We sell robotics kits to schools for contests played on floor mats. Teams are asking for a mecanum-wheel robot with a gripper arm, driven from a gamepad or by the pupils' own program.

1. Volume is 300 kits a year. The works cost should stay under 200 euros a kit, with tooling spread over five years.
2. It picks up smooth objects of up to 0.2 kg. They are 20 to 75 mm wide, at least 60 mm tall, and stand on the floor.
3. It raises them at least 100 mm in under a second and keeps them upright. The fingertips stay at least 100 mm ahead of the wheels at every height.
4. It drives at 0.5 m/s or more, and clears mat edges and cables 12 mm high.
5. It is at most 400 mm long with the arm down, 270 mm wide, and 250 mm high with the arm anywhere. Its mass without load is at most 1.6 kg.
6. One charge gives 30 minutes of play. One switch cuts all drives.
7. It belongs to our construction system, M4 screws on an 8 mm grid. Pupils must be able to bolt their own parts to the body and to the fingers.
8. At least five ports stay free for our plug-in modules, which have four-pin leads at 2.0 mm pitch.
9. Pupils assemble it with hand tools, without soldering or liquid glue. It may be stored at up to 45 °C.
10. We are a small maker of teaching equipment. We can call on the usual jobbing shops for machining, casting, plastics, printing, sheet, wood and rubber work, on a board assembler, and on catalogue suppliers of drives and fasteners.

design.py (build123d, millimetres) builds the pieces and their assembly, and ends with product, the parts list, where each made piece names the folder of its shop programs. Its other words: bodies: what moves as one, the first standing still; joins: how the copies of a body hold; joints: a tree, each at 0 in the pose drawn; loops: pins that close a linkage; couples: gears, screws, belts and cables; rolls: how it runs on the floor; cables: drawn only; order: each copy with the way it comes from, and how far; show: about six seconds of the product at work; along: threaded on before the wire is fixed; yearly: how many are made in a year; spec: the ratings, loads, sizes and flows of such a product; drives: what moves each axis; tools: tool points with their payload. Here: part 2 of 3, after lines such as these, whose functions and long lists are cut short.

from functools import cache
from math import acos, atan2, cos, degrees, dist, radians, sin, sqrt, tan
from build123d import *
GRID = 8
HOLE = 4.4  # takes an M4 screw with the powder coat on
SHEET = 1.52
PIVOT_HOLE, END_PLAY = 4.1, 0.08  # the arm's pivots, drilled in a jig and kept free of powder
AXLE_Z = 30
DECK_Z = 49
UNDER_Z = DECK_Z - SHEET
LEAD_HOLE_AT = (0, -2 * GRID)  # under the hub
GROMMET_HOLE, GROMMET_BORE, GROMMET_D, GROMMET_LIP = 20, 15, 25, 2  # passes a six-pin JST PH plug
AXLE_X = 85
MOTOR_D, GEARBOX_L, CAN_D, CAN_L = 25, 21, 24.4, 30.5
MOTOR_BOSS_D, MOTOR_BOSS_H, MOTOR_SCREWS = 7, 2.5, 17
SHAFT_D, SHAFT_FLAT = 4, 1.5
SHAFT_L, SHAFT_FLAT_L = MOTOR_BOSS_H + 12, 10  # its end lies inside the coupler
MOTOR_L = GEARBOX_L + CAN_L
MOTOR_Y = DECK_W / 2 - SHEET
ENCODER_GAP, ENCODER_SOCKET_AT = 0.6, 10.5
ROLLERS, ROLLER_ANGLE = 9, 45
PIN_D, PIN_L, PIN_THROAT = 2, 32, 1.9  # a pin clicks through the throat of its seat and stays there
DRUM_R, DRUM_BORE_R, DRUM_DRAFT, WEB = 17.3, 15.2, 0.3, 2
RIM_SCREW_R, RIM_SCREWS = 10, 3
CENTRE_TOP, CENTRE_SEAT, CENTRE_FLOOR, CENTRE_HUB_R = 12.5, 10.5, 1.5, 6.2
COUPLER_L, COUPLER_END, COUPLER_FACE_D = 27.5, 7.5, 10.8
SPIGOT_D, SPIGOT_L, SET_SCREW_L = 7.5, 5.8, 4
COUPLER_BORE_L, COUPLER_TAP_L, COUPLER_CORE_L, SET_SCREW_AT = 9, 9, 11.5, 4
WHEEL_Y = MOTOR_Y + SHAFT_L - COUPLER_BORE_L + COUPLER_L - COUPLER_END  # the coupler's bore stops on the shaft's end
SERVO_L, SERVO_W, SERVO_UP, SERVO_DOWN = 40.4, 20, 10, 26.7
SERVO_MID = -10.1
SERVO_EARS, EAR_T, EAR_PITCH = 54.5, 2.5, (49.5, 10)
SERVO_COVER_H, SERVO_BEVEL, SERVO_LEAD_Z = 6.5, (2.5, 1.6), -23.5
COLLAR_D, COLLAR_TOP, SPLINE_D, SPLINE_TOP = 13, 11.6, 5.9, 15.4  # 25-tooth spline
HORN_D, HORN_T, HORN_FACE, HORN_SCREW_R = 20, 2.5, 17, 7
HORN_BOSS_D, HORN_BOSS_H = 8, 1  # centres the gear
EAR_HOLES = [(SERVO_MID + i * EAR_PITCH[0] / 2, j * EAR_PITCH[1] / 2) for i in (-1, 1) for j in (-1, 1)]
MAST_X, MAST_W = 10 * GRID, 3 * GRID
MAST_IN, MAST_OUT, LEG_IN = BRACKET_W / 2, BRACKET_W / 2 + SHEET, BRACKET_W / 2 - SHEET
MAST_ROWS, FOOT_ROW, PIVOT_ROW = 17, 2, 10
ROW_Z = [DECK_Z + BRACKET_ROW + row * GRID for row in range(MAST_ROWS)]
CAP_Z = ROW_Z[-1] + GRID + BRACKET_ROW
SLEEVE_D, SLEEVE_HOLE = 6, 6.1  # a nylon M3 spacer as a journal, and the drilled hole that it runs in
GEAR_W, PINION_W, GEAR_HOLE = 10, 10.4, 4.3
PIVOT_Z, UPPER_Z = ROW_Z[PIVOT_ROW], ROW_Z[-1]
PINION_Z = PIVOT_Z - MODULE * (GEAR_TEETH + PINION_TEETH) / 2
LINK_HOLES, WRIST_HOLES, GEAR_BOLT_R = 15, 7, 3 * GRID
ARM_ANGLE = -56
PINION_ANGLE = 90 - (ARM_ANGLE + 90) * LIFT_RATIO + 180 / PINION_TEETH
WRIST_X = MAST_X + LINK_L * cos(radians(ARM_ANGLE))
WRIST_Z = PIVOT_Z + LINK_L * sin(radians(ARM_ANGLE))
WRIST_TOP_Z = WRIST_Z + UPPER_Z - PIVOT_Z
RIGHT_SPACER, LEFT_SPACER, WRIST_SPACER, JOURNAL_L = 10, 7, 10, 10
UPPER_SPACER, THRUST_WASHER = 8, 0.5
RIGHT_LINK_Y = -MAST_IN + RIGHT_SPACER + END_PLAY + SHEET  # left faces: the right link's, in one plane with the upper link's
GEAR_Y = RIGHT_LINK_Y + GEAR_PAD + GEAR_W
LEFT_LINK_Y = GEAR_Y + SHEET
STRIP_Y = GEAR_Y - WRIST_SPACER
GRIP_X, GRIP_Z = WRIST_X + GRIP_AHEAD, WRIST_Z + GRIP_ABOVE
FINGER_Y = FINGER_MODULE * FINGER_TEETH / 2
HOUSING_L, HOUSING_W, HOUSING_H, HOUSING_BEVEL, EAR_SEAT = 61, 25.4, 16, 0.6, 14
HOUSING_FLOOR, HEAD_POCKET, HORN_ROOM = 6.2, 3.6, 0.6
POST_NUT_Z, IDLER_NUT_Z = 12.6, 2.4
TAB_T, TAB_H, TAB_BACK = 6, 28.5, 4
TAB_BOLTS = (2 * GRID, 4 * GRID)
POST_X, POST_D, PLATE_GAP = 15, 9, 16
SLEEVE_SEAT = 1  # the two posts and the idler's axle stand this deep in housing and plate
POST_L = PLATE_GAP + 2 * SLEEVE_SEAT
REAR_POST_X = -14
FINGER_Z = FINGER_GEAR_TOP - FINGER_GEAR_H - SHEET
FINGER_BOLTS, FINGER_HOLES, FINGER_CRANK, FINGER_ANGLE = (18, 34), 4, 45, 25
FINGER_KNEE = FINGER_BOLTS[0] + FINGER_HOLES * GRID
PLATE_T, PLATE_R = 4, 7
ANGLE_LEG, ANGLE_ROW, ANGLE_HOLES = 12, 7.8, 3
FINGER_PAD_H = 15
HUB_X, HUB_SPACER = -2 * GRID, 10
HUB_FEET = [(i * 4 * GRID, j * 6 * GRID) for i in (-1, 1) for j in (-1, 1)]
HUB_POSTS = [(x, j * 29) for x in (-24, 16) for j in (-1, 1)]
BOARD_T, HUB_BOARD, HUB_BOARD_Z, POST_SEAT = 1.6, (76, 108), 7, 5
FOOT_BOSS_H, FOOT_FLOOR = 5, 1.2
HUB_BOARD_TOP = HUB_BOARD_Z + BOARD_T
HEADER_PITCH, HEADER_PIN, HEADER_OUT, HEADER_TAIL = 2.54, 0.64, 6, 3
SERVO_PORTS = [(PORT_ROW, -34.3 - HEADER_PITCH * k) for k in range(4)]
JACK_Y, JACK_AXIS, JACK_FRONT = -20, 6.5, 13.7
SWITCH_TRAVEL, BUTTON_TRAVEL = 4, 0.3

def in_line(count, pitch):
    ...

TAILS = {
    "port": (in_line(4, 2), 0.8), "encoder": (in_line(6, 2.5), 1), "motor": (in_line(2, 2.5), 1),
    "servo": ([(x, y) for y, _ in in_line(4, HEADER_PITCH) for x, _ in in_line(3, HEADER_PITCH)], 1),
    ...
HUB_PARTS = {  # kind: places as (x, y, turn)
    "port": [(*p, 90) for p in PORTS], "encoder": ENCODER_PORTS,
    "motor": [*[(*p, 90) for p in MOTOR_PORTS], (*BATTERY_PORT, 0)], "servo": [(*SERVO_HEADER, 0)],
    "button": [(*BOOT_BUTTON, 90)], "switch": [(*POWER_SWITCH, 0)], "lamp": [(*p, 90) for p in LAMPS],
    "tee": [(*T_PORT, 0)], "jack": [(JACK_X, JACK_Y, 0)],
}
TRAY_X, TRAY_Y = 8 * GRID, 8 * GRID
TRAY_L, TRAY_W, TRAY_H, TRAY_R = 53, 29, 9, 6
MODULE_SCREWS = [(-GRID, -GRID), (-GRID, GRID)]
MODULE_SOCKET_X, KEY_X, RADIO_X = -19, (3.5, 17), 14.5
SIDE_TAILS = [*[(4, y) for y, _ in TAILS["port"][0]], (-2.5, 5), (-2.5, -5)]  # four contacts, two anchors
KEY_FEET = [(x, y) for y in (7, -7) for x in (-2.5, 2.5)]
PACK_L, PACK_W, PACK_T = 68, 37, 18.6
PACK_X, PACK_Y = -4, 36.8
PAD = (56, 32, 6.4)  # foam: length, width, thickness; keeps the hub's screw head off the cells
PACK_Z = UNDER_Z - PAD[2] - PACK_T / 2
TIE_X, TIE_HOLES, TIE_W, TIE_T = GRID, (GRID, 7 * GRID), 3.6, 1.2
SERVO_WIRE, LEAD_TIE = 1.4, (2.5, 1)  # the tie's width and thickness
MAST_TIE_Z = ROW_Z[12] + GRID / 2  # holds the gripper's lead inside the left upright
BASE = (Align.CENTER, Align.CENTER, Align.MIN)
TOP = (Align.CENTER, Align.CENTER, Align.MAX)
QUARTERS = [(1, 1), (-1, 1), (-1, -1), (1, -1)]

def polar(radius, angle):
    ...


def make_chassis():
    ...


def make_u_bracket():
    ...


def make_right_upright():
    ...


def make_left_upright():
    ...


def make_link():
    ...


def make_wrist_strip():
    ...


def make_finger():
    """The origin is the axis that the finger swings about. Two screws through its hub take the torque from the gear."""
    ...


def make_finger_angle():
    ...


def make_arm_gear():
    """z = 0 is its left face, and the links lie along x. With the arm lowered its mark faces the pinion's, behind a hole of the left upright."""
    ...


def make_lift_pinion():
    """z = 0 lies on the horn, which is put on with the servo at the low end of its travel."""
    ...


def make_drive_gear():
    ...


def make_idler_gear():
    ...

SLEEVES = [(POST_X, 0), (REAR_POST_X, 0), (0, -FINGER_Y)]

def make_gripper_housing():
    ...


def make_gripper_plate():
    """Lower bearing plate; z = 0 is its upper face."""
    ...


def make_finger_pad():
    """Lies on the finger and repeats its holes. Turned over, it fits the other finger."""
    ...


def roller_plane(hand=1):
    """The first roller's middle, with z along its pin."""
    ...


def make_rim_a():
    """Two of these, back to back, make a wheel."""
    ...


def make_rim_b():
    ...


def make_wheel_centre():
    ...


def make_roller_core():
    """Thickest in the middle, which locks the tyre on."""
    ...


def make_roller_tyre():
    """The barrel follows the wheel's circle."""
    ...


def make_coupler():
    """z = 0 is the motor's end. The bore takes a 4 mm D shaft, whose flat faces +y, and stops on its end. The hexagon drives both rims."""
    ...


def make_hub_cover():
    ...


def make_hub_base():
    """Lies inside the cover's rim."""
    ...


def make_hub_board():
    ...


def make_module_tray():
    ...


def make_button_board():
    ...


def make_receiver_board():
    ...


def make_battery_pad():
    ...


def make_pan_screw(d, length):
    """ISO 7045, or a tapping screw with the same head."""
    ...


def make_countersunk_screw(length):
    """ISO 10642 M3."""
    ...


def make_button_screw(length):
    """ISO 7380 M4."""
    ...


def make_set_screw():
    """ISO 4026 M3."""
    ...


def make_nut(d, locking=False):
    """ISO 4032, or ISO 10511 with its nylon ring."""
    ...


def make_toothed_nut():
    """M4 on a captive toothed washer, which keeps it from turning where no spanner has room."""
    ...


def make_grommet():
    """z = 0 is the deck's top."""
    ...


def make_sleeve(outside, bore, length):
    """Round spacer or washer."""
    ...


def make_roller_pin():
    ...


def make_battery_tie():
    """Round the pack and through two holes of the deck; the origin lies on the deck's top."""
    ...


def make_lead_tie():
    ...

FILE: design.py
def make_mast_tie():
    """Round a servo's lead and through two holes of an upright, whose inner face is y = 0."""
    width, thick = LEAD_TIE
    reach, span = 3 * SERVO_WIRE, GRID - sqrt(HOLE ** 2 - width ** 2)
    with BuildPart() as tie:
        with BuildSketch(Plane.YZ):
            with Locations(((SHEET - reach) / 2, 0)):
                RectangleRounded(reach + SHEET + 2 * thick, span + 2 * thick, thick)
                Rectangle(reach + SHEET, span, mode=Mode.SUBTRACT)
        extrude(amount=width / 2, both=True)
        with Locations((0, -reach / 2 - thick, span / 2)):
            Box(4.4, 4.4, 3.4, align=BASE)
    return tie.part


# ======== Bought: motors, servos and battery
def make_gearmotor():
    """z = 0 is the mounting face; the shaft points to +z."""
    with BuildPart() as motor:
        Cylinder(MOTOR_D / 2, GEARBOX_L, align=TOP)
        chamfer(motor.edges().filter_by(GeomType.CIRCLE), 0.3)
        Cylinder(CAN_D / 2, MOTOR_L, align=TOP)
        fillet(motor.edges().sort_by(Axis.Z)[0], 0.8)
        Cylinder(MOTOR_BOSS_D / 2, MOTOR_BOSS_H, align=BASE)
        for z in (-2.5, -GEARBOX_L + 4):  # seams of the gearbox's plates
            with BuildSketch(Plane.XY.offset(z)):
                Circle(MOTOR_D / 2 + 1)
                Circle(MOTOR_D / 2 - 0.2, mode=Mode.SUBTRACT)
            extrude(amount=0.3, mode=Mode.SUBTRACT)
        with Locations((0, 0, -MOTOR_L + 18)):  # the magnets' retaining lances
            with PolarLocations(CAN_D / 2, 2):
                Box(1.4, 2, 6, mode=Mode.SUBTRACT)
        with Locations((0, 0, -MOTOR_L)):  # terminals
            with PolarLocations(9, 2):
                Box(0.5, 2, ENCODER_GAP + BOARD_T + 1, align=TOP)
        with Locations((0, 0, MOTOR_BOSS_H)):
            Hole(SHAFT_D / 2 + 0.03, 8)
        with GridLocations(0, MOTOR_SCREWS, 1, 2):
            Cylinder(1.5, 5.5, align=TOP, mode=Mode.SUBTRACT)
    return motor.part


def make_motor_shaft():
    with BuildPart() as shaft:
        with Locations((0, 0, SHAFT_L)):
            Cylinder(SHAFT_D / 2 - 0.01, SHAFT_L + 5.4, align=TOP)
            chamfer(shaft.edges().sort_by(Axis.Z)[-1], 0.3)
            with Locations((0, SHAFT_FLAT + 1)):
                Box(SHAFT_D, 2, SHAFT_FLAT_L, align=TOP, mode=Mode.SUBTRACT)
    return shaft.part


def make_encoder_board():
    """On the motor's terminals, in the motor's coordinates, with its two Hall sensors."""
    back = -MOTOR_L - ENCODER_GAP
    with BuildPart() as board:
        with BuildSketch(Plane.XY.offset(back)):
            Circle(CAN_D / 2)
            with Locations((0, -ENCODER_SOCKET_AT)):
                RectangleRounded(15, 6, 1)
            with PolarLocations(9, 2):
                Rectangle(0.5, 2, mode=Mode.SUBTRACT)
        extrude(amount=-BOARD_T)
        with Locations((0, 0, back - BOARD_T)):
            with PolarLocations(7.5, 2, 45, 180):
                Box(1.5, 4, 3, align=TOP)
    return board.part


def make_encoder_magnet():
    with BuildPart() as magnet:
        Cylinder(4, 2.5, align=BASE)
        Cylinder(1, 3.2, align=BASE)
    return magnet.part


def case_screw_head():
    with BuildPart() as head:
        Cylinder(1.8, 1.5, align=BASE)
        fillet(head.edges().sort_by(Axis.Z)[-1], 0.6)
        with Locations((0, 0, 1.5)):
            Box(2, 0.5, 1.6, mode=Mode.SUBTRACT)
            Box(0.5, 2, 1.6, mode=Mode.SUBTRACT)
    return head.part


def make_servo_case():
    """Top case and bottom cover; the aluminium middle lies round the waist between them."""
    with BuildPart() as case:
        with Locations((SERVO_MID, 0, -SERVO_DOWN)):
            Box(SERVO_L, SERVO_W, SERVO_UP + SERVO_DOWN, align=BASE)
        fillet(case.edges().filter_by(Axis.Z), 1.2)
        chamfer(case.faces().sort_by(Axis.Z)[0].edges(), 0.5)
        with BuildSketch(Plane.YZ.offset(SERVO_MID)):  # the cover's bevelled sides
            with Locations((SERVO_W / 2, -SERVO_DOWN)):
                Polygon((0, 0), (0, SERVO_BEVEL[1]), (-SERVO_BEVEL[0], 0), align=None)
            mirror(about=Plane.YZ)
        extrude(amount=SERVO_L / 2, both=True, mode=Mode.SUBTRACT)
        add(make_servo_middle(), mode=Mode.SUBTRACT)
        with BuildSketch():
            with Locations((SERVO_MID, 0)):
                RectangleRounded(SERVO_EARS, SERVO_W, 1.6)
            with Locations(*EAR_HOLES):
                Circle(HOLE / 2, mode=Mode.SUBTRACT)
        extrude(amount=EAR_T)
        with BuildSketch(Plane.XY.offset(SERVO_UP)):
            Circle(COLLAR_D / 2)
            with Locations((-8, 0)):
                Circle(5)
        extrude(amount=COLLAR_TOP - SERVO_UP)
        with Locations((0, 0, COLLAR_TOP)):
            Hole(SPLINE_D / 2 + 0.05, 2)
        with Locations((SERVO_MID + SERVO_L / 2, 0, SERVO_LEAD_Z)):  # the lead's grommet
            Box(6, 7, 4)
        with Locations(Location((SERVO_MID, 0, 2 - SERVO_DOWN), (180, 0, 0))):  # the four case screws
            with GridLocations(SERVO_L - 5, SERVO_W - 5, 2, 2):
                Cylinder(2.1, 2, align=BASE, mode=Mode.SUBTRACT)
                add(case_screw_head())
    return case.part


def make_servo_middle():
    with BuildPart() as middle:
        with BuildSketch():
            with Locations((SERVO_MID, 0)):
                RectangleRounded(SERVO_L, SERVO_W, 1.2)
                RectangleRounded(SERVO_L - 2.4, SERVO_W - 2.4, 1, mode=Mode.SUBTRACT)
        extrude(amount=SERVO_COVER_H - SERVO_DOWN)
    return middle.part


def make_servo_output():
    with BuildPart() as output:
        with Locations((0, 0, SPLINE_TOP)):
            Cylinder(SPLINE_D / 2, SPLINE_TOP - COLLAR_TOP + 1.95, align=TOP)
            with PolarLocations(SPLINE_D / 2, 25):
                Box(0.6, 0.35, 3.4, align=TOP, mode=Mode.SUBTRACT)
            Hole(1.5, 5.2)
    return output.part


def make_servo_horn():
    """Aluminium disc horn, 25 teeth, in the servo's coordinates."""
    low = COLLAR_TOP + 0.5
    with BuildPart() as horn:
        with Locations((0, 0, HORN_FACE)):
            Cylinder(HORN_D / 2, HORN_T, align=TOP)
            Cylinder(4.5, HORN_FACE - low, align=TOP)
            Cylinder(HORN_BOSS_D / 2, HORN_BOSS_H, align=BASE)
            Hole(1.6)
            with PolarLocations(HORN_SCREW_R, 4):
                Hole(1.5)
        with BuildSketch(Plane.XY.offset(low)):
            Circle(SPLINE_D / 2 + 0.02)
            with PolarLocations(SPLINE_D / 2, 25):
                Rectangle(0.5, 0.3, mode=Mode.SUBTRACT)
        extrude(amount=SPLINE_TOP - low, mode=Mode.SUBTRACT)
    return horn.part


def make_battery():
    with BuildPart() as pack:
        with BuildSketch(Plane.YZ):
            SlotOverall(PACK_W, PACK_T)
        extrude(amount=PACK_L / 2, both=True)
        fillet(pack.faces().filter_by(Axis.X).edges(), 3)
    return pack.part


# ======== Bought: sockets, plugs and switches; z = 0 is the board's top
def tails(kind):
    places, hole = TAILS[kind]
    with BuildPart() as pins:
        with Locations(*places):
            Cylinder(hole / 2 - 0.08, 3.2, align=TOP)
    return pins.part


SOCKETS = {"port": (10, 5, 8), "hall": (13.9, 4.6, 6), "encoder": (17.4, 5.8, 7), "motor": (7.4, 5.8, 7), "side": (10, 5, 8)}  # length, width, height
SOCKET_WALL, SOCKET_FLOOR, PLUG_PROUD = 0.6, 2, 1.5


def socket_shell(kind, pins):
    """Shrouded header with a keyway in one long wall."""
    length, width, high = SOCKETS[kind]
    with BuildPart() as shell:
        Box(length, width, high, align=BASE)
        with Locations((0, 0, SOCKET_FLOOR)):
            Box(length - 2 * SOCKET_WALL, width - 2 * SOCKET_WALL, high, align=BASE, mode=Mode.SUBTRACT)
            with Locations((0, width / 2, 2)):
                Box(length / 3, 2, high, align=BASE, mode=Mode.SUBTRACT)
            with Locations(*pins):
                Cylinder(0.3, 3.4, align=BASE)
    return shell.part


def make_socket(kind):
    with BuildPart() as socket:
        add(socket_shell(kind, TAILS[kind][0]))
        add(tails(kind))
    return socket.part


def make_encoder_socket():
    return socket_shell("hall", TAILS["hall"][0])


def make_side_socket():
    """Lies on the board and opens toward -x."""
    _, width, high = SOCKETS["side"]
    with BuildPart() as socket:
        with Locations(Plane((high / 2 - 1, 0, width / 2), (0, 1, 0), (-1, 0, 0))):
            add(socket_shell("side", TAILS["port"][0]))
        with Locations(*SIDE_TAILS):
            Box(3, 0.8, 0.4, align=BASE)
    return socket.part


def make_plug(kind):
    """Crimp housing, in its socket's coordinates."""
    length, width, high = SOCKETS[kind]
    with BuildPart() as plug:
        with Locations((0, 0, SOCKET_FLOOR)):
            Box(length - 2 * SOCKET_WALL, width - 2 * SOCKET_WALL, high - SOCKET_FLOOR + PLUG_PROUD, align=BASE)
            with Locations((0, width / 2 - SOCKET_WALL, 2.2)):
                Box(length / 3 - 0.2, 1, high - SOCKET_FLOOR - 2.2, align=BASE)
            with Locations(*TAILS[kind][0]):
                Cylinder(0.28, 3.6, align=BASE, mode=Mode.SUBTRACT)
    return plug.part


def make_header_pins():
    """Pin header 1 x 3, one to a servo port."""
    with BuildPart() as pins:
        with Locations(*[(0, y, -HEADER_TAIL) for y, _ in in_line(3, HEADER_PITCH)]):
            Box(HEADER_PIN, HEADER_PIN, HEADER_TAIL + HEADER_PITCH + HEADER_OUT, align=BASE)
    return pins.part


def make_header_bar():
    with BuildPart() as bar:
        Box(HEADER_PITCH, 3 * HEADER_PITCH, HEADER_PITCH, align=BASE)
        with GridLocations(HEADER_PITCH, HEADER_PITCH, 2, 2):  # where the strip snaps
            Box(HEADER_PITCH / 4, HEADER_PITCH / 4, HEADER_PITCH, rotation=(0, 0, 45), align=BASE, mode=Mode.SUBTRACT)
        add(make_header_pins(), mode=Mode.SUBTRACT)
    return bar.part


def make_servo_plug():
    with BuildPart() as plug:
        Box(7.8, 2.5, 14, align=BASE)
        chamfer(plug.edges().filter_by(Axis.Z).group_by(Axis.Y)[-1], 0.5)
        with Locations(*in_line(3, HEADER_PITCH)):
            Box(0.6, 0.6, 6.5, align=BASE, mode=Mode.SUBTRACT)
    return plug.part


def make_tee_body():
    with BuildPart() as body:
        with BuildSketch():
            RectangleRounded(7.6, 13.2, 1)
        extrude(amount=8.4)
        add([at * make_tee_blade() for at in TEE_BLADES], mode=Mode.SUBTRACT)
    return body.part


def make_tee_blade():
    with BuildPart() as blade:
        Box(4, 1.4, 16.4, align=BASE)
        chamfer(blade.edges().filter_by(Axis.Y).group_by(Axis.Z)[-1], 0.6)
        Cylinder(TAILS["tee"][1] / 2 - 0.08, 3.2, align=TOP)
    return blade.part


TEE_BLADES = [Location(at, turn) for at, turn in zip(TAILS["tee"][0], (0, 90))]


def make_jack():
    """Barrel socket 5.5 x 2.5, opening toward -x."""
    with BuildPart() as jack:
        with Locations((-JACK_FRONT, 0)):
            Box(3.5, 9, 11, align=(Align.MIN, Align.CENTER, Align.MIN))
            Box(15, 9, JACK_AXIS, align=(Align.MIN, Align.CENTER, Align.MIN))
        with Locations(Location((-JACK_FRONT, 0, JACK_AXIS), (0, 90, 0))):
            Cylinder(4.1, 15, align=BASE)
            Cylinder(2.8, 9.5, align=BASE, mode=Mode.SUBTRACT)
            Cylinder(1.25, 9.5, align=BASE)
        add(tails("jack"))
    return jack.part


PLUG_BACK, PLUG_REACH = 8.5, 24


def make_barrel_plug():
    """Angled plug 5.5 x 2.5; the origin is the socket's mouth, and the lead leaves toward -y."""
    with BuildPart() as plug:
        with Locations((-PLUG_BACK, 5)):
            Box(9, 17, 9, align=(Align.CENTER, Align.MAX, Align.CENTER))
        fillet(plug.edges(), 2)
        with Locations(Rot(0, 90, 0)):
            Cylinder(2.75, 9.5, align=BASE)
            Cylinder(1.25, 9.5, align=BASE, mode=Mode.SUBTRACT)
            Cylinder(4, PLUG_BACK, align=TOP)
        with Locations(Location((-PLUG_BACK, -11, 0), (90, 0, 0))):
            Cylinder(2.6, PLUG_REACH - 11, align=BASE)
            for k in range(5):  # ribs of the strain relief
                with Locations((0, 0, 1.9 + 2.4 * k)):
                    Cylinder(4 - 0.2 * k, 1.4, align=BASE)
    return plug.part


def make_lamp():
    """3 mm LED on its spacer."""
    with BuildPart() as lamp:
        Cylinder(2, 5, align=BASE)
        Cylinder(1.5, 9.2, align=BASE)
        fillet(lamp.edges().sort_by(Axis.Z)[-1], 1.2)
        add(tails("lamp"))
    return lamp.part


def make_switch_body():
    with BuildPart() as body:
        Box(12.7, 6.6, 6.2, align=BASE)
        with Locations((0, 0, 6.2)):
            Box(4 + SWITCH_TRAVEL, 3.6, 2, align=TOP, mode=Mode.SUBTRACT)
        add(tails("switch"))
    return body.part


def make_switch_lever():
    with BuildPart() as lever:
        with Locations((-SWITCH_TRAVEL / 2, 0, 4.25)):
            Box(4, 3.5, 8, align=BASE)
        chamfer(lever.faces().sort_by(Axis.Z)[-1].edges(), 0.3)
    return lever.part


def key_body(side, stem):
    """Tactile switch: a square body with a bore for its stem."""
    with BuildPart() as body:
        Box(side, side, 3.5, align=BASE)
        with Locations((0, 0, 3.5)):
            Hole(stem / 2 + 0.05, 1.5 + BUTTON_TRAVEL)
    return body.part


def make_boot_button_body():
    with BuildPart() as body:
        add(key_body(6, 3.5))
        with Locations(*TAILS["button"][0]):
            Box(1, 1, 1.5, align=BASE)
        add(tails("button"))
    return body.part


def make_boot_button_cap():
    with BuildPart() as cap:
        with Locations((0, 0, 2)):
            Cylinder(1.75, 4, align=BASE)
        with Locations((0, 0, 5)):
            Cylinder(3, 10, align=BASE)
        fillet(cap.edges().sort_by(Axis.Z)[-1], 0.6)
    return cap.part


def make_key_body():
    with BuildPart() as body:
        add(key_body(12, 6.8))
        with Locations(*KEY_FEET):
            Box(1, 2.4, 0.5, align=BASE)
    return body.part


def make_key_cap():
    with BuildPart() as cap:
        with Locations((0, 0, 2)):
            Cylinder(3.4, 5, align=BASE)
        with Locations((0, 0, 6.8)):
            Cylinder(6.4, 1.5, align=BASE)
            Cylinder(5.7, 6, align=BASE)
        fillet(cap.edges().sort_by(Axis.Z)[-1], 1)
    return cap.part


def make_radio():
    """ESP32-WROOM module, antenna toward +x."""
    with BuildPart() as radio:
        Box(25.5, 18, 0.8, align=BASE)
        with Locations((-3, 0)):
            Box(17.6, 15.8, 3.1, align=BASE)
        chamfer(radio.faces().sort_by(Axis.Z)[-1].edges(), 0.3)
    return radio.part


# ======== Where everything sits: piece -> role -> places
PLACES = {}


def sits(piece, role, *places):
    PLACES.setdefault(piece, {}).setdefault(role, []).extend(places)


def placed(piece, shape):
    return [at * shape for places in PLACES[piece].values() for at in places]


def copies(role, *pieces):
    """Names of the copies that have this role, of the pieces named or of all."""
    found = []
    for piece in pieces or PLACES:
        roles = [r for r, places in PLACES[piece].items() for _ in places]
        found += [f"{piece}-{k + 1}" for k, r in enumerate(roles) if r == role]
    return found


def across(x, y, z, side, turn=0):
    """A place whose z points to the left (side 1) or right (-1); turn is from +x toward +z."""
    return Pos(x, y, z) * Rot(-90 * side, 0, 0) * Rot(0, 0, -side * turn)


DOWN = Rot(180, 0, 0)
DECK = Pos(0, 0, DECK_Z)
sits("Chassis", "chassis", DECK)
sits("Grommet", "grommet", DECK * Pos(*LEAD_HOLE_AT))

# Wheels: name -> (front or rear, side, angle). Wheels of one hand stand on a diagonal.
WHEELS = {"front left": (1, 1, 28), "front right": (1, -1, 38), "rear left": (-1, 1, 36), "rear right": (-1, -1, 33)}
MOTORS, ROLLER_PLACES = {}, {}
for name, (end, side, turn) in WHEELS.items():
    hand = end * side
    MOTORS[name] = motor = Pos(end * AXLE_X, side * MOTOR_Y, AXLE_Z) * Plane((0, 0, 0), (-side, 0, 0), (0, side, 0)).location
    wheel = across(end * AXLE_X, side * WHEEL_Y, AXLE_Z, side, turn)
    kind = "Encoder motor" if end > 0 else "Plain motor"
    sits(kind, f"{name} motor", motor)
    sits(f"{kind} shaft", f"{name} shaft", wheel * Pos(0, 0, MOTOR_Y - WHEEL_Y))
    sits("Screw M3x6", f"{name} motor screws", *[motor * Pos(0, j * MOTOR_SCREWS / 2, SHEET) for j in (-1, 1)])
    if end > 0:
        back = motor * Pos(0, 0, -MOTOR_L - ENCODER_GAP - BOARD_T) * Rot(0, 180, 0)
        sits("Encoder board", f"{name} motor", motor)
        sits("Encoder magnet", f"{name} motor", back)
        sits("Encoder socket", f"{name} motor", back * Pos(0, -ENCODER_SOCKET_AT))
        sits("Encoder plug", f"{name} plug", back * Pos(0, -ENCODER_SOCKET_AT))
    coupler = wheel * Pos(0, 0, COUPLER_END - COUPLER_L)
    sits("Coupler", f"{name} coupler", coupler)
    sits("Set screw M3x4", f"{name} set screw", coupler * Location((0, SHAFT_FLAT + SET_SCREW_L, SET_SCREW_AT), (-90, 0, 0)))
    rim = "Rim A" if hand > 0 else "Rim B"
    sits(rim, f"{name} inner rim", wheel * DOWN)
    sits(rim, f"{name} outer rim", wheel)
    sits("Wheel centre", f"{name} centre", wheel)
    sits("Tapping screw 2.2x9.5", f"{name} rim screws", *[wheel * at * Pos(0, 0, -WEB) * DOWN for at in PolarLocations(RIM_SCREW_R, RIM_SCREWS)])
    sits("Screw M3x10", f"{name} wheel screw", wheel * Pos(0, 0, CENTRE_SEAT))
    for k in range(ROLLERS):
        role = f"{name} roller {k + 1}"
        ROLLER_PLACES[role] = name, (roller := wheel * Rot(0, 0, k * 360 / ROLLERS) * roller_plane(hand).location)
        sits("Roller core", role, roller)
        sits("Roller tyre", role, roller)
        sits("Roller pin", f"{role} pin", roller * Pos(0, 0, -PIN_L / 2))

# Mast
sits("U bracket", "foot", Pos(MAST_X, 0, DECK_Z))
sits("U bracket", "cap", Pos(MAST_X, 0, CAP_Z) * DOWN)
sits("Screw M4x8", "foot", *[Pos(MAST_X + i * GRID, j * GRID, UNDER_Z) * DOWN for i, j in QUARTERS])
sits("Nut M4", "foot", *[Pos(MAST_X + i * GRID, j * GRID, DECK_Z + SHEET) * Rot(0, 0, 30) for i, j in QUARTERS])
sits("Right upright", "right upright", across(MAST_X, -MAST_IN, PINION_Z, -1))
sits("Left upright", "left upright", across(MAST_X, MAST_OUT, PINION_Z, -1))
for side, word in ((-1, "right"), (1, "left")):
    for role, z in ((f"{word} foot", ROW_Z[FOOT_ROW]), (f"{word} cap", UPPER_Z)):
        sits("Screw M4x10", role, *[across(MAST_X + i * GRID, side * MAST_OUT, z, side) for i in (-1, 1)])
        sits("Nut M4", role, *[across(MAST_X + i * GRID, side * LEG_IN, z, -side, 30) for i in (-1, 1)])


def servo(name, at, turn):
    """A servo with its output turned by `turn`; gives the place of the horn's face."""
    output = at * Rot(0, 0, turn)
    sits(f"{name} servo case", f"{name} servo", at)
    sits(f"{name} servo middle", f"{name} servo", at)
    sits(f"{name} servo output", f"{name} output", output)
    sits("Servo horn", f"{name} horn", output)
    sits("Toothed nut M4", f"{name} ears", *[at * Pos(*hole) * DOWN * Rot(0, 0, 30) for hole in EAR_HOLES])
    return output * Pos(0, 0, HORN_FACE)


# Lift drive
LIFT_SERVO = across(MAST_X, -MAST_OUT - EAR_T, PINION_Z, 1)
horn = servo("Lift", LIFT_SERVO, -PINION_ANGLE)
sits("Screw M4x12", "Lift ears", *[LIFT_SERVO * Pos(*hole, EAR_T + SHEET) for hole in EAR_HOLES])
sits("Lift pinion", "pinion", horn)
sits("Screw M3x14", "pinion screws", *[horn * Pos(i * HORN_SCREW_R, 0, PINION_W) for i in (-1, 1)])
sits("Spacer M3x10", "pinion journal", horn * Pos(0, 0, PINION_W))
sits("Screw M3x25", "pinion journal", horn * Pos(0, 0, PINION_W + JOURNAL_L))

# Arm
GEAR_BOLT = Vector(MAST_X, PIVOT_Z) + Vector(polar(GEAR_BOLT_R, ARM_ANGLE))
sits("Arm gear", "arm gear", across(MAST_X, GEAR_Y, PIVOT_Z, -1, ARM_ANGLE))
sits("Link", "right link", across(MAST_X, RIGHT_LINK_Y, PIVOT_Z, -1, ARM_ANGLE))
sits("Link", "left link", across(MAST_X, LEFT_LINK_Y, PIVOT_Z, -1, ARM_ANGLE))
sits("Link", "upper link", across(MAST_X, RIGHT_LINK_Y, UPPER_Z, -1, ARM_ANGLE))
sits("Screw M4x22", "gear bolt", across(GEAR_BOLT.X, LEFT_LINK_Y, GEAR_BOLT.Y, 1))
sits("Nut M4", "gear bolt", across(GEAR_BOLT.X, RIGHT_LINK_Y - SHEET, GEAR_BOLT.Y, -1))
sits("Screw M4x45", "axle", across(MAST_X, MAST_OUT, PIVOT_Z, 1))
sits("Locknut M4", "axle", across(MAST_X, -MAST_OUT, PIVOT_Z, -1))
sits("Spacer M4x10", "right axle spacer", across(MAST_X, -MAST_IN, PIVOT_Z, 1))
sits("Spacer M4x7", "left axle spacer", across(MAST_X, MAST_IN, PIVOT_Z, -1))
# The upper pivot's spacer is threaded: the locknut clamps it to the mast, so the screw stands fast and the link stays free.
sits("Button screw M4x20", "upper pivot", across(MAST_X, RIGHT_LINK_Y + END_PLAY, UPPER_Z, 1))
sits("Washer M4", "upper pivot", across(MAST_X, UPPER_SPACER - LEG_IN, UPPER_Z, 1))
sits("Spacer M4x8", "upper pivot", across(MAST_X, -LEG_IN, UPPER_Z, 1))
sits("Locknut M4", "upper pivot", across(MAST_X, -MAST_OUT, UPPER_Z, -1, 30))
sits("Screw M4x22", "lower wrist", across(WRIST_X, LEFT_LINK_Y, WRIST_Z, 1))
sits("Spacer M4x10", "lower wrist", across(WRIST_X, GEAR_Y, WRIST_Z, -1))
sits("Locknut M4", "lower wrist", across(WRIST_X, RIGHT_LINK_Y - SHEET, WRIST_Z, -1))
sits("Screw M4x10", "upper wrist", across(WRIST_X, STRIP_Y, WRIST_TOP_Z, 1))
sits("Locknut M4", "upper wrist", across(WRIST_X, RIGHT_LINK_Y - SHEET - END_PLAY, WRIST_TOP_Z, -1))

# Gripper
GRIP = Pos(GRIP_X, 0, GRIP_Z)
GRIP_SERVO = GRIP * Plane((0, FINGER_Y, EAR_SEAT + EAR_T), (0, 1, 0), (0, 0, -1)).location
sits("Wrist strip", "wrist strip", across(WRIST_X, STRIP_Y, WRIST_Z, -1, 90))
sits("Gripper housing", "housing", GRIP)
sits("Screw M4x14", "tab", *[across(WRIST_X, STRIP_Y + TAB_T, WRIST_Z + z, 1) for z in TAB_BOLTS])
sits("Locknut M4", "tab", *[across(WRIST_X, STRIP_Y - SHEET, WRIST_Z + z, -1, ARM_ANGLE) for z in TAB_BOLTS])
horn = servo("Grip", GRIP_SERVO, 90 - FINGER_ANGLE)
sits("Screw M4x20", "Grip ears", *[GRIP_SERVO * Pos(*hole, EAR_SEAT + EAR_T - HEAD_POCKET) for hole in EAR_HOLES])
sits("Screw M3x6", "horn screw", horn * Pos(0, 0, HORN_BOSS_H))
PLATE = GRIP * Pos(0, 0, -PLATE_GAP)
sits("Gripper plate", "plate", PLATE)
sits("Spacer M3x18", "posts", *[PLATE * Pos(*at, -SLEEVE_SEAT) for at in SLEEVES])  # the third is the idler's axle
sits("Countersunk screw M3x35", "front post", PLATE * Pos(POST_X, 0, -PLATE_T) * DOWN)
sits("Nut M3", "front post", GRIP * Pos(POST_X, 0, POST_NUT_Z) * Rot(0, 0, 30))
sits("Countersunk screw M3x25", "idler axle", PLATE * Pos(0, -FINGER_Y, -PLATE_T) * DOWN)
sits("Nut M3", "idler axle", GRIP * Pos(0, -FINGER_Y, IDLER_NUT_Z))
sits("Tapping screw 2.9x25", "rear post", PLATE * Pos(REAR_POST_X, 0, -PLATE_T / 2) * DOWN)
for side, word, gear, screw in ((1, "left", "Drive gear", "Screw M3x16"), (-1, "right", "Idler gear", "Tapping screw 2.9x9.5")):
    finger, role = GRIP * Pos(0, side * FINGER_Y, FINGER_Z) * Rot(0, 0, side * FINGER_ANGLE), f"{word} finger"
    sits(gear, role, finger * Pos(0, 0, SHEET))
    sits("Finger", role, finger if side > 0 else finger * Pos(0, 0, SHEET) * DOWN)
    sits("Finger angle", role, finger * Pos(sum(FINGER_BOLTS) / 2, side * ANGLE_ROW, -SHEET) * Rot(0, 0, 90 + 90 * side))
    sits("Screw M4x12", role, *[finger * Pos(x, 0, -SHEET) * DOWN for x in FINGER_BOLTS])
    sits("Nut M4", role, *[finger * Pos(x, 0, SHEET) * Rot(0, 0, 30) for x in FINGER_BOLTS])
    sits(screw, role, *[finger * Pos(0, j * HORN_SCREW_R) * DOWN for j in (-1, 1)])
    sits("Finger pad", role, finger * Pos(0, 0, SHEET) if side > 0 else finger * Pos(0, 0, SHEET + FINGER_PAD_H) * DOWN)
    pad_bolts = [finger * Pos(FINGER_KNEE + x, side * y, 0) for x, y in ((0, 0), polar(3 * GRID, -FINGER_CRANK))]
    sits("Screw M4x22", role, *[at * Pos(0, 0, SHEET + FINGER_PAD_H) for at in pad_bolts])
    sits("Locknut M4", role, *[at * DOWN for at in pad_bolts])

# Control hub
HUB = Pos(HUB_X, 0, DECK_Z + HUB_SPACER)

ON_BOARD = {kind: [HUB * Pos(x, y, HUB_BOARD_TOP) * Rot(0, 0, turn) for x, y, turn in places] for kind, places in HUB_PARTS.items()}
USED_PORTS, USED_MOTOR_PORTS, USED_SERVO_PORTS = (2, 5), (1, 3), (0, 2)
sits("Hub base", "hub", HUB)
sits("Hub cover", "hub", HUB)
sits("Hub board", "hub", HUB * Pos(0, 0, HUB_BOARD_Z))
sits("Nut M4", "hub", *[HUB * Pos(*foot, FOOT_FLOOR) for foot in HUB_FEET])
sits("Tapping screw 2.9x9.5", "hub", *[HUB * Pos(*post, POST_SEAT) * DOWN for post in HUB_POSTS])
sits("Spacer M4x10", "hub feet", *[HUB * Pos(*foot, -HUB_SPACER) for foot in HUB_FEET])
sits("Screw M4x16", "hub feet", *[HUB * Pos(*foot, -HUB_SPACER - SHEET) * DOWN for foot in HUB_FEET])
sits("Red port", "hub parts", *ON_BOARD["port"][:2])
sits("White port", "hub parts", *ON_BOARD["port"][2:6])
sits("Yellow port", "hub parts", *ON_BOARD["port"][6:])
sits("Encoder port", "hub parts", *ON_BOARD["encoder"])
sits("Two-pin port", "hub parts", *ON_BOARD["motor"])
for k, port in enumerate(SERVO_PORTS):
    for piece in ("Header bar", "Header pins"):
        sits(piece, f"servo port {k + 1}", HUB * Pos(*port, HUB_BOARD_TOP) * Rot(0, 0, 90))
sits("Lamp", "hub parts", *ON_BOARD["lamp"])
sits("Barrel socket", "hub parts", *ON_BOARD["jack"])
sits("T plug", "tee", *ON_BOARD["tee"])
sits("T plug blade", "tee", *[ON_BOARD["tee"][0] * at for at in TEE_BLADES])
sits("Power switch", "power switch", *ON_BOARD["switch"])
sits("Power switch lever", "power switch", *ON_BOARD["switch"])
sits("Boot button", "boot button", *ON_BOARD["button"])
sits("Boot button cap", "boot button", *ON_BOARD["button"])
SERVO_PLUGS = [HUB * Pos(*SERVO_PORTS[k], HUB_BOARD_TOP + HEADER_PITCH) for k in USED_SERVO_PORTS]
BARREL = ON_BOARD["jack"][0] * Pos(-JACK_FRONT, 0, JACK_AXIS)
sits("Module plug", "hub plugs", *[ON_BOARD["port"][k] for k in USED_PORTS])
sits("Encoder port plug", "hub plugs", *ON_BOARD["encoder"])
sits("Motor plug", "hub plugs", *[ON_BOARD["motor"][k] for k in USED_MOTOR_PORTS])
sits("Servo plug", "servo plugs", *SERVO_PLUGS)
sits("Barrel plug", "barrel plug", BARREL)

# Modules and battery
MODULE_PLUGS = {}
for role, side, tray, board in (("buttons", -1, "Blue tray", "Button board"), ("receiver", 1, "Red tray", "Receiver board")):
    at = Pos(TRAY_X, side * TRAY_Y, DECK_Z)
    top = at * Pos(0, 0, TRAY_H)
    MODULE_PLUGS[role] = top * Plane((MODULE_SOCKET_X + SOCKETS["side"][2] / 2 - 1, 0, SOCKETS["side"][1] / 2), (0, 1, 0), (-1, 0, 0)).location
    sits(tray, role, at)
    sits(board, role, top * Pos(0, 0, -BOARD_T))
    sits("Module socket", role, top * Pos(MODULE_SOCKET_X))
    sits("Module plug", "module plugs", MODULE_PLUGS[role])
    sits("Screw M4x16", role, *[top * Pos(*hole) for hole in MODULE_SCREWS])
    sits("Nut M4", role, *[at * Pos(*hole, -SHEET) * DOWN for hole in MODULE_SCREWS])
KEYS = {colour: Pos(TRAY_X + x, -TRAY_Y, DECK_Z + TRAY_H) for colour, x in zip(("Red", "Green"), KEY_X)}
for colour, at in KEYS.items():
    sits(f"{colour} key", f"{colour} key", at)
    sits(f"{colour} key cap", f"{colour} key", at)
sits("Radio module", "receiver", Pos(TRAY_X + RADIO_X, TRAY_Y, DECK_Z + TRAY_H))
sits("Battery pad", "battery", Pos(PACK_X, PACK_Y, UNDER_Z - PAD[2]))
sits("Battery", "battery", Pos(PACK_X, PACK_Y, PACK_Z))
sits("Battery tie", "battery", *[DECK * Pos(i * TIE_X) for i in (-1, 1)])
TIE_AT = Vector(60, -61, 90)
sits("Lead tie", "lead tie", Pos(TIE_AT) * Rot(0, 90, 0))
sits("Mast tie", "mast tie", Pos(MAST_X, MAST_IN, MAST_TIE_Z))


# ======== Leads
def end_of(at, local, way, flat):
    """Where a lead leaves a part: the point, its direction and the line of its row of wires."""
    return (at * Pos(local)).position, (at * Pos(way)).position - at.position, (at * Pos(flat)).position - at.position


def plug_end(at, kind):
    return end_of(at, (0, 0, SOCKETS[kind][2] + PLUG_PROUD), (0, 0, 1), (1, 0, 0))


def lead(colours, d, start, way, finish, pitches, moving=0, body="frame", rows=1, tied=None):
    """Wires side by side from start, by the points of `way`, to finish, twisted so that the first wire meets the first pin.

    The first `moving` points ride on `body`. tied: the point at which a tie holds the row of wires, and the line of that row.
    """
    points = [start[0], *[Vector(p[:3]) for p in way], finish[0]]
    heading = [start[1], *[Vector(p[3]).normalized() if len(p) > 3 else ((c - b).normalized() + (b - a).normalized()).normalized()
                           for p, a, b, c in zip(way, points, points[1:], points[2:])], -finish[1]]
    wires, count, last, flat = [], len(colours), len(points) - 1, [start[2]]
    for stop, row in [*([(points.index(tied[0]), Vector(tied[1]))] if tied else []), (last, finish[2])]:
        run, headings = [flat.pop()], heading[len(flat):stop + 1]
        for along in headings[1:]:
            run.append((run[-1] - along * run[-1].dot(along)).normalized())
        twist = degrees(atan2(run[-1].cross(row).dot(headings[-1]), run[-1].dot(row)))
        flat += [side.rotate(Axis((0, 0, 0), along), twist * i / (len(run) - 1)) for i, (side, along) in enumerate(zip(run, headings))]
    for k, colour in enumerate(colours):
        through = []
        for i, (p, along, side) in enumerate(zip(points, heading, flat)):
            if i in (0, last):
                p = p + side * (k - (count - 1) / 2) * pitches[i > 0]
            else:
                p = p + side * (k // rows - (count / rows - 1) / 2) * d + along.cross(side) * (k % rows - (rows - 1) / 2) * d
            through.append([body if i < moving else "frame", [round(v, 2) for v in p], [round(v, 3) for v in along]])
        wires.append({"d": d, "finish": f"{colour} plastic", "through": through})
    return wires


SERVO_WIRES, MODULE_WIRES = ("#5a3220", "#d8321e", "#f2b01e"), ("#e8d21e", "white", "#c8283c", "black")
MOTOR_WIRES, ENCODER_WIRES = ("#c8283c", "black"), ("#c8283c", "#c8283c", "black", "#c8283c", "#c8283c", "white")
UP, BELOW, AHEAD, BACK, LEFT, RIGHT = (0, 0, 1), (0, 0, -1), (1, 0, 0), (-1, 0, 0), (0, 1, 0), (0, -1, 0)
SERVO_LEAD = (SERVO_MID + SERVO_L / 2 + 3, 0, SERVO_LEAD_Z)
SERVO_ENDS = [end_of(at, (0, 0, 14), UP, AHEAD) for at in SERVO_PLUGS]
ENCODER_ENDS = [plug_end(PLACES["Encoder plug"][f"front {word} plug"][0], "hall") for word in ("left", "right")]
TERMINALS = [end_of(MOTORS[f"rear {word}"], (0, 0, -MOTOR_L - ENCODER_GAP - BOARD_T - 1), (0, 0, -1), AHEAD) for word in ("left", "right")]


def through_grommet(x, y):
    return [(LEAD_HOLE_AT[0] + x, LEAD_HOLE_AT[1] + y, z, UP) for z in (UNDER_Z - GROMMET_LIP, DECK_Z + GROMMET_LIP)]


def over_ledge(port):
    """From under the hub, up its front and back to a socket."""
    return [(33, port.position.Y, 65), (32, port.position.Y, 78), (24, port.position.Y, 85, BACK)]


MAST_TIE_AT = Vector(MAST_X, MAST_IN - 1.5 * SERVO_WIRE, MAST_TIE_Z)
REAR_PORTS = [ON_BOARD["motor"][k] for k in USED_MOTOR_PORTS]
CABLES = [
    *lead(SERVO_WIRES, SERVO_WIRE, end_of(LIFT_SERVO, SERVO_LEAD, AHEAD, (0, -1, 0)),
          [(98, -48.5, 93), (88, -56, 89), (*TIE_AT + (0, 1.4, 0), BACK), (46, -55, 90, BACK), (41.5, -59.5, 90), (46, -64, 90, AHEAD), (*TIE_AT + (0, -1.4, 0), AHEAD),
           (78, -69, 83), (83.5, -65, 81), (79, -60, 83), (*TIE_AT + (0, 0, 0), BACK), (34, -58, 95), (19, -49, 97)], SERVO_ENDS[1], (SERVO_WIRE, HEADER_PITCH)),
    # The gripper's lead hangs in a free loop from a tie inside the left upright, 6 beside the gears: 180 long, of which full lift takes 142.
    # It falls back by its weight, and the tie keeps its pull off the plug. Behind the tie it lies still and leaves through the mast's foot.
    *lead(SERVO_WIRES, SERVO_WIRE, end_of(GRIP_SERVO, SERVO_LEAD, AHEAD, (0, 1, 0)),
          [(161, 33, 101), (143, 28, 103), (112, 16, 83), (98, 13.5, 76, BACK), (*MAST_TIE_AT, BACK), (73, 13.8, 149, BELOW), (73, 13.8, 98, BELOW), (79.5, 11, 76, BELOW),
           (69, 9, 65, BACK), (47, 9, 65, BACK), (38, 9, 73), (37, 9, 87), (33, -5, 100), (25, -21, 102), (17, -32, 96)], SERVO_ENDS[0], (SERVO_WIRE, HEADER_PITCH),
          moving=5, body="gripper", tied=(MAST_TIE_AT, LEFT)),
    *lead(MODULE_WIRES, 1.2, plug_end(MODULE_PLUGS["receiver"], "side"), [(24, 66, 62), (6, 64, 74), (-3, 53, 85)], plug_end(ON_BOARD["port"][USED_PORTS[1]], "port"), (2, 2)),
    *lead(MODULE_WIRES, 1.2, plug_end(MODULE_PLUGS["buttons"], "side"), [(30, -58, 63), (33, -42, 68), (47, -28, 66), (53, 0, 58), (47, 34, 60), (32, 54, 70), (8, 64, 82), (-18, 56, 88)],
          plug_end(ON_BOARD["port"][USED_PORTS[0]], "port"), (2, 2)),
    *lead(ENCODER_WIRES, 1, ENCODER_ENDS[0], [(77, 9, 21), (50, 1, 27), (14, -6, 33), *through_grommet(-2, 4.5), (2, -3, 55), (14, 8, 52.5), (28, 24, 56.5),
                                              *over_ledge(ON_BOARD["encoder"][0])], plug_end(ON_BOARD["encoder"][0], "encoder"), (2, 2.5), rows=2),
    *lead(ENCODER_WIRES, 1, ENCODER_ENDS[1], [(77, -9, 21), (50, -15, 27), (18, -20, 33), *through_grommet(3, -3.5), (11, -19, 55), (26, -15, 55),
                                              *over_ledge(ON_BOARD["encoder"][1])], plug_end(ON_BOARD["encoder"][1], "encoder"), (2, 2.5), rows=2),
    *lead(MOTOR_WIRES, 1.3, TERMINALS[0], [(-78, 12, 32), (-45, -6, 33), (-9, -15, 34), *through_grommet(4, 2.5), (11, -9, 55), (26, 3, 55), *over_ledge(REAR_PORTS[0])],
          plug_end(REAR_PORTS[0], "motor"), (18, 2.5)),
    *lead(MOTOR_WIRES, 1.3, TERMINALS[1], [(-77, -14, 31), (-50, -18, 33), (-17, -21, 36), *through_grommet(-3.5, -3.5), (-9, -26, 55), (-19, -44, 54), (-9, -55, 52),
                                           (3, -49, 52), (12, -39, 53), (26, -30, 55), *over_ledge(REAR_PORTS[1])], plug_end(REAR_PORTS[1], "motor"), (18, 2.5)),
    *lead(("black",), 3.5, end_of(Pos(PACK_X, PACK_Y, PACK_Z), (-PACK_L / 2, 0, 0), BACK, UP),
          [(-58, 22, 38), (-80, 2, 42), (-96, -17, 44), (-100, -34, 53), (-95, -52, 57), (-77, -60, 67)], end_of(BARREL, (-PLUG_BACK, -PLUG_REACH, 0), (0, -1, 0), UP), (0, 0)),
]


# ======== Order of assembly
def put(names, way=None, travel=40, **more):
    return {"put": names, **({"from": list(way), "travel": travel} if way else {}), **more}


def fit(role, piece, travel=30, sign=1):
    """The copies of one piece, coming along their own axis."""
    at = PLACES[piece][role][0]
    return put(copies(role, piece), [round(sign * v, 4) for v in at.z_axis.direction], travel)


def group(name, *steps):
    return {"group": name, "steps": list(steps)}


def wheel_steps(name):
    end, side, _ = WHEELS[name]
    out, inner, rollers = (0, side, 0), (0, -side, 0), [role for role, (wheel, _) in ROLLER_PLACES.items() if wheel == name]
    return [
        fit(f"{name} coupler", "Coupler"), fit(f"{name} set screw", "Set screw M3x4", 6),
        *[group(role, put(copies(role, "Roller core")), fit(role, "Roller tyre"), fit(f"{role} pin", "Roller pin", 35)) for role in rollers],
        # Built face down, all from one side: each pin clicks into the outer rim, and the pegs guide the inner rim onto all nine
        group(f"{name} wheel", put(copies(f"{name} centre")), put(copies(f"{name} outer rim"), inner), put([f"@{role}" for role in rollers], inner),
              put(copies(f"{name} inner rim"), inner), fit(f"{name} rim screws", "Tapping screw 2.2x9.5")),
        put([f"@{name} wheel"], out), fit(f"{name} wheel screw", "Screw M3x10"),
    ]


def motor_steps(name):
    return [put(copies(f"{name} motor") + copies(f"{name} shaft"), path=[[0, -(SHAFT_L + 2) * WHEELS[name][1], 0], [0, 0, -30]]), fit(f"{name} motor screws", "Screw M3x6")]


def jaw(word):
    role = f"{word} finger"
    return group(f"{word} jaw", put(copies(role, "Finger")), put(copies(role, "Finger angle"), BELOW), fit(role, "Screw M4x12"), fit(role, "Nut M4"),
                 put(copies(role, "Finger pad"), UP), fit(role, "Screw M4x22"), fit(role, "Locknut M4"))


def module_steps(role, tray, board, *parts):
    return [group(f"{role} board", put(copies(role, board)), *[put(names, UP) for names in (copies(role, "Module socket"), *parts)]),
            put(copies(role, tray), UP), put([f"@{role} board"], UP), fit(role, "Screw M4x16"), fit(role, "Nut M4")]


def bolts(role, screw, nut="Nut M4", travel=12):
    return [fit(role, screw, 45), fit(role, nut, travel)]


def foot_bolts(role, outside, inside):
    """The rear one first, while a spanner reaches its nut from the front."""
    pairs = zip(copies(role, "Screw M4x10"), copies(role, "Nut M4"))
    return [step for screw, nut in pairs for step in (put([screw], outside, 45), put([nut], inside, 8))]


HUB_SOCKETS = ("Red port", "White port", "Yellow port", "Encoder port", "Two-pin port", "Lamp", "Barrel socket")
ORDER = [
    put(copies("chassis")), put(copies("grommet"), UP, 10),
    put(copies("foot", "U bracket"), UP), *bolts("foot", "Screw M4x8"),
    *[step for name in WHEELS for step in motor_steps(name)],
    # While the deck is open the four motor leads are led up through the grommet and laid forward, and the battery's ties are threaded
    *[fit(f"front {word} plug", "Encoder plug", 8) for word in ("left", "right")], put(copies("battery", "Battery tie"), in_place="threaded"),
    jaw("left"), jaw("right"),
    group("right finger", put(copies("right finger", "Idler gear")), put(["@right jaw"], BELOW), fit("right finger", "Tapping screw 2.9x9.5")),
    group("gripper", put(copies("housing")), put(copies("wrist strip"), RIGHT), *bolts("tab", "Screw M4x14", "Locknut M4"),
          put(copies("idler axle", "Nut M3") + copies("front post", "Nut M3"), UP),
          put(copies("Grip servo") + copies("Grip output"), UP), *bolts("Grip ears", "Screw M4x20", "Toothed nut M4"),
          put(copies("Grip horn"), BELOW), fit("horn screw", "Screw M3x6"),
          put(copies("left finger", "Drive gear"), BELOW), put(["@left jaw"], BELOW), fit("left finger", "Screw M3x16"),
          put(copies("posts"), BELOW), put(["@right finger"], BELOW), put(copies("plate"), BELOW),
          fit("front post", "Countersunk screw M3x35", 40), fit("idler axle", "Countersunk screw M3x25"), fit("rear post", "Tapping screw 2.9x25")),
    # Arm and mast are built lying on their left side: the screws stand up first, and each piece is dropped over them
    group("arm", put(copies("left link")), fit("gear bolt", "Screw M4x22"), fit("lower wrist", "Screw M4x22"), put(copies("arm gear"), RIGHT),
          fit("lower wrist", "Spacer M4x10"), put(["@gripper"], RIGHT), put(copies("right link"), RIGHT), fit("gear bolt", "Nut M4"), fit("lower wrist", "Locknut M4")),
    group("lift drive", put(copies("right upright")), put(copies("Lift servo") + copies("Lift output"), RIGHT), *bolts("Lift ears", "Screw M4x12", "Toothed nut M4"),
          put(copies("Lift horn"), LEFT), put(copies("pinion"), LEFT), fit("pinion screws", "Screw M3x14")),
    group("upper link", put(copies("upper link")), fit("upper pivot", "Button screw M4x20"), fit("upper pivot", "Washer M4", sign=-1), fit("upper pivot", "Spacer M4x8", sign=-1)),
    group("mast", put(copies("left upright")), put(copies("mast tie"), in_place="threaded"), put(copies("cap"), RIGHT), *bolts("left cap", "Screw M4x10", travel=8),
          fit("axle", "Screw M4x45", 50), fit("left axle spacer", "Spacer M4x7", 50), put(["@arm"], RIGHT, 60), put(copies("right axle spacer"), RIGHT),
          put(["@lift drive"], RIGHT), fit("axle", "Locknut M4"),
          fit("pinion journal", "Spacer M3x10"), fit("pinion journal", "Screw M3x25"),  # sets the centre distance; the servo's ears are tightened after it
          put(["@upper link"], turn={"at": [MAST_X, 0, UPPER_Z], "axis": list(RIGHT), "angle": -ARM_ANGLE}, path=[[0, 10.5, 0], [0, 0, -9], [60, 0, 0]]),
          fit("upper pivot", "Locknut M4"),  # its screw is held by a 2.5 mm key through the holes of the left upright and the cap
          *[put([nut], way, 12) for nut, way in zip(copies("right cap", "Nut M4"), (BACK, AHEAD))], fit("right cap", "Screw M4x10"),
          *bolts("upper wrist", "Screw M4x10", "Locknut M4")),
    put(["@mast"], UP), *foot_bolts("right foot", RIGHT, LEFT), *foot_bolts("left foot", LEFT, RIGHT),
    group("hub board", put(copies("hub", "Hub board")), put(copies("hub parts", *HUB_SOCKETS), UP),
          *[put(copies(role), UP) for role in (*PLACES["Header bar"], "tee", "power switch", "boot button")]),
    group("hub", put(copies("hub", "Hub base")), fit("hub", "Nut M4"), put(["@hub board"], UP), put(copies("hub", "Hub cover"), UP), fit("hub", "Tapping screw 2.9x9.5")),
    put(copies("hub feet", "Spacer M4x10"), UP), put(["@hub"], UP), fit("hub feet", "Screw M4x16"),
    *module_steps("buttons", "Blue tray", "Button board", copies("Red key"), copies("Green key")),
    *module_steps("receiver", "Red tray", "Receiver board", copies("receiver", "Radio module")),
    group("battery", put(copies("battery", "Battery")), put(copies("battery", "Battery pad"), UP)),
    put(["@battery"], BELOW),  # the ties are closed under it; they release, so pack and hub come off with the ties left in the deck
    *[step for name in WHEELS for step in wheel_steps(name)],
    put(copies("hub plugs"), UP, 15), *[put([name], UP, 15) for name in copies("servo plugs")], put(copies("module plugs"), BACK, 8), put(copies("barrel plug"), BACK, 15),
    put(copies("lead tie"), in_place="tied"),
]

if __name__ == "__main__":
    assembly = Compound(children=[
        *placed("Chassis", make_chassis()),  # Chassis
        *placed("Grommet", make_grommet()),  # Grommet
        *placed("Encoder motor", make_gearmotor()),  # Encoder motor
        *placed("Encoder motor shaft", make_motor_shaft()),  # Encoder motor shaft
        *placed("Encoder board", make_encoder_board()),  # Encoder board
        *placed("Encoder magnet", make_encoder_magnet()),  # Encoder magnet
        *placed("Encoder socket", make_encoder_socket()),  # Encoder socket
        *placed("Encoder plug", make_plug("hall")),  # Encoder plug
        *placed("Coupler", make_coupler()),  # Coupler
        *placed("Rim A", make_rim_a()),  # Rim A
        *placed("Wheel centre", make_wheel_centre()),  # Wheel centre
        *placed("Roller core", make_roller_core()),  # Roller core
        *placed("Roller tyre", make_roller_tyre()),  # Roller tyre
        *placed("Roller pin", make_roller_pin()),  # Roller pin
        *placed("Rim B", make_rim_b()),  # Rim B
        *placed("Plain motor", make_gearmotor()),  # Plain motor
        *placed("Plain motor shaft", make_motor_shaft()),  # Plain motor shaft
        *placed("U bracket", make_u_bracket()),  # U bracket
        *placed("Right upright", make_right_upright()),  # Right upright
        *placed("Left upright", make_left_upright()),  # Left upright
        *placed("Lift servo case", make_servo_case()),  # Lift servo case
        *placed("Lift servo middle", make_servo_middle()),  # Lift servo middle
        *placed("Lift servo output", make_servo_output()),  # Lift servo output
        *placed("Servo horn", make_servo_horn()),  # Servo horn
        *placed("Lift pinion", make_lift_pinion()),  # Lift pinion
        *placed("Arm gear", make_arm_gear()),  # Arm gear
        *placed("Link", make_link()),  # Link
        *placed("Wrist strip", make_wrist_strip()),  # Wrist strip
        *placed("Gripper housing", make_gripper_housing()),  # Gripper housing
        *placed("Grip servo case", make_servo_case()),  # Grip servo case
        *placed("Grip servo middle", make_servo_middle()),  # Grip servo middle
        *placed("Grip servo output", make_servo_output()),  # Grip servo output
        *placed("Gripper plate", make_gripper_plate()),  # Gripper plate
        *placed("Drive gear", make_drive_gear()),  # Drive gear
        *placed("Finger", make_finger()),  # Finger
        *placed("Finger angle", make_finger_angle()),  # Finger angle
        *placed("Finger pad", make_finger_pad()),  # Finger pad
        *placed("Idler gear", make_idler_gear()),  # Idler gear
        *placed("Hub base", make_hub_base()),  # Hub base
        *placed("Hub cover", make_hub_cover()),  # Hub cover
        *placed("Hub board", make_hub_board()),  # Hub board
        *placed("Red port", make_socket("port")),  # Red port
        *placed("White port", make_socket("port")),  # White port
        *placed("Yellow port", make_socket("port")),  # Yellow port
        *placed("Encoder port", make_socket("encoder")),  # Encoder port
        *placed("Two-pin port", make_socket("motor")),  # Two-pin port
        *placed("Header bar", make_header_bar()),  # Header bar
        *placed("Header pins", make_header_pins()),  # Header pins
        *placed("Lamp", make_lamp()),  # Lamp
        *placed("Barrel socket", make_jack()),  # Barrel socket
        *placed("T plug", make_tee_body()),  # T plug
        *placed("T plug blade", make_tee_blade()),  # T plug blade
        *placed("Power switch", make_switch_body()),  # Power switch
        *placed("Power switch lever", make_switch_lever()),  # Power switch lever
        *placed("Boot button", make_boot_button_body()),  # Boot button
        *placed("Boot button cap", make_boot_button_cap()),  # Boot button cap
        *placed("Module plug", make_plug("port")),  # Module plug
        *placed("Encoder port plug", make_plug("encoder")),  # Encoder port plug
        *placed("Motor plug", make_plug("motor")),  # Motor plug
        *placed("Servo plug", make_servo_plug()),  # Servo plug
        *placed("Barrel plug", make_barrel_plug()),  # Barrel plug
        *placed("Blue tray", make_module_tray()),  # Blue tray
        *placed("Button board", make_button_board()),  # Button board
        *placed("Module socket", make_side_socket()),  # Module socket
        *placed("Red tray", make_module_tray()),  # Red tray
        *placed("Receiver board", make_receiver_board()),  # Receiver board
        *placed("Red key", make_key_body()),  # Red key
        *placed("Red key cap", make_key_cap()),  # Red key cap
        *placed("Green key", make_key_body()),  # Green key
        *placed("Green key cap", make_key_cap()),  # Green key cap
        *placed("Radio module", make_radio()),  # Radio module
        *placed("Battery pad", make_battery_pad()),  # Battery pad
        *placed("Battery", make_battery()),  # Battery
        *placed("Battery tie", make_battery_tie()),  # Battery tie
        *placed("Lead tie", make_lead_tie()),  # Lead tie
        *placed("Mast tie", make_mast_tie()),  # Mast tie
        *placed("Button screw M4x20", make_button_screw(20)),  # Button screw M4x20
        *placed("Countersunk screw M3x25", make_countersunk_screw(25)),  # Countersunk screw M3x25
        *placed("Countersunk screw M3x35", make_countersunk_screw(35)),  # Countersunk screw M3x35
        *placed("Locknut M4", make_nut(4, locking=True)),  # Locknut M4
        *placed("Nut M3", make_nut(3)),  # Nut M3
        *placed("Nut M4", make_nut(4)),  # Nut M4
        *placed("Screw M3x10", make_pan_screw(3, 10)),  # Screw M3x10
        *placed("Screw M3x14", make_pan_screw(3, 14)),  # Screw M3x14
        *placed("Screw M3x16", make_pan_screw(3, 16)),  # Screw M3x16
        *placed("Screw M3x25", make_pan_screw(3, 25)),  # Screw M3x25
        *placed("Screw M3x6", make_pan_screw(3, 6)),  # Screw M3x6
        *placed("Screw M4x10", make_pan_screw(4, 10)),  # Screw M4x10
        *placed("Screw M4x12", make_pan_screw(4, 12)),  # Screw M4x12
        *placed("Screw M4x14", make_pan_screw(4, 14)),  # Screw M4x14
        *placed("Screw M4x16", make_pan_screw(4, 16)),  # Screw M4x16
        *placed("Screw M4x20", make_pan_screw(4, 20)),  # Screw M4x20
        *placed("Screw M4x22", make_pan_screw(4, 22)),  # Screw M4x22
        *placed("Screw M4x45", make_pan_screw(4, 45)),  # Screw M4x45
        *placed("Screw M4x8", make_pan_screw(4, 8)),  # Screw M4x8
        *placed("Set screw M3x4", make_set_screw()),  # Set screw M3x4
        *placed("Spacer M3x10", make_sleeve(SLEEVE_D, 3.2, JOURNAL_L)),  # Spacer M3x10
        *placed("Spacer M3x18", make_sleeve(SLEEVE_D, 3.2, POST_L)),  # Spacer M3x18
        *placed("Spacer M4x10", make_sleeve(8, 4.3, RIGHT_SPACER)),  # Spacer M4x10
        *placed("Spacer M4x7", make_sleeve(8, 4.3, LEFT_SPACER)),  # Spacer M4x7
        *placed("Spacer M4x8", make_sleeve(8, 4, UPPER_SPACER)),  # Spacer M4x8
        *placed("Tapping screw 2.2x9.5", make_pan_screw(2.2, 9.5)),  # Tapping screw 2.2x9.5
        *placed("Tapping screw 2.9x25", make_pan_screw(2.9, 25)),  # Tapping screw 2.9x25
        *placed("Tapping screw 2.9x9.5", make_pan_screw(2.9, 9.5)),  # Tapping screw 2.9x9.5
        *placed("Toothed nut M4", make_toothed_nut()),  # Toothed nut M4
        *placed("Washer M4", make_sleeve(8, 4.3, THRUST_WASHER)),  # Washer M4
    ])


def made(folder, material, finish, **more):
    return {"folder": folder, "material": material, "finish": finish, **more}


def bought(name, material, finish, grams, **more):
    return {"bought": name, "material": material, "finish": finish, "grams": grams, **more}


def female(d, pitch, start, end):
    return {"male": False, "d": d, "pitch": pitch, "from": list(start), "to": list(end)}


def hinge(name, on, moves, at, axis, **more):
    return {"name": name, "type": "hinge", "on": on, "moves": moves, "at": list(at), "axis": list(axis), **more}


def one(role, piece):
    return copies(role, piece)[0]


def roles(*names):
    return [name for role in names for name in copies(role)]


ALUMINIUM, HARD_ALUMINIUM = "aluminium 5052-H32", "aluminium 6061-T6"
BLACK_COAT, ORANGE, RED = "#222326 paint", "#f7792a plastic", "#d81e3c plastic"
NYLON, STEEL = "natural white nylon", "zinc steel"
PLAIN_MOTOR = "gear motor 25 mm, 6 V, 34:1, 200 rpm, 0.35 N m stall, 2.2 A, D shaft 4 x 12 beyond its boss"
ENCODER_MOTOR = PLAIN_MOTOR + ", Hall encoder"
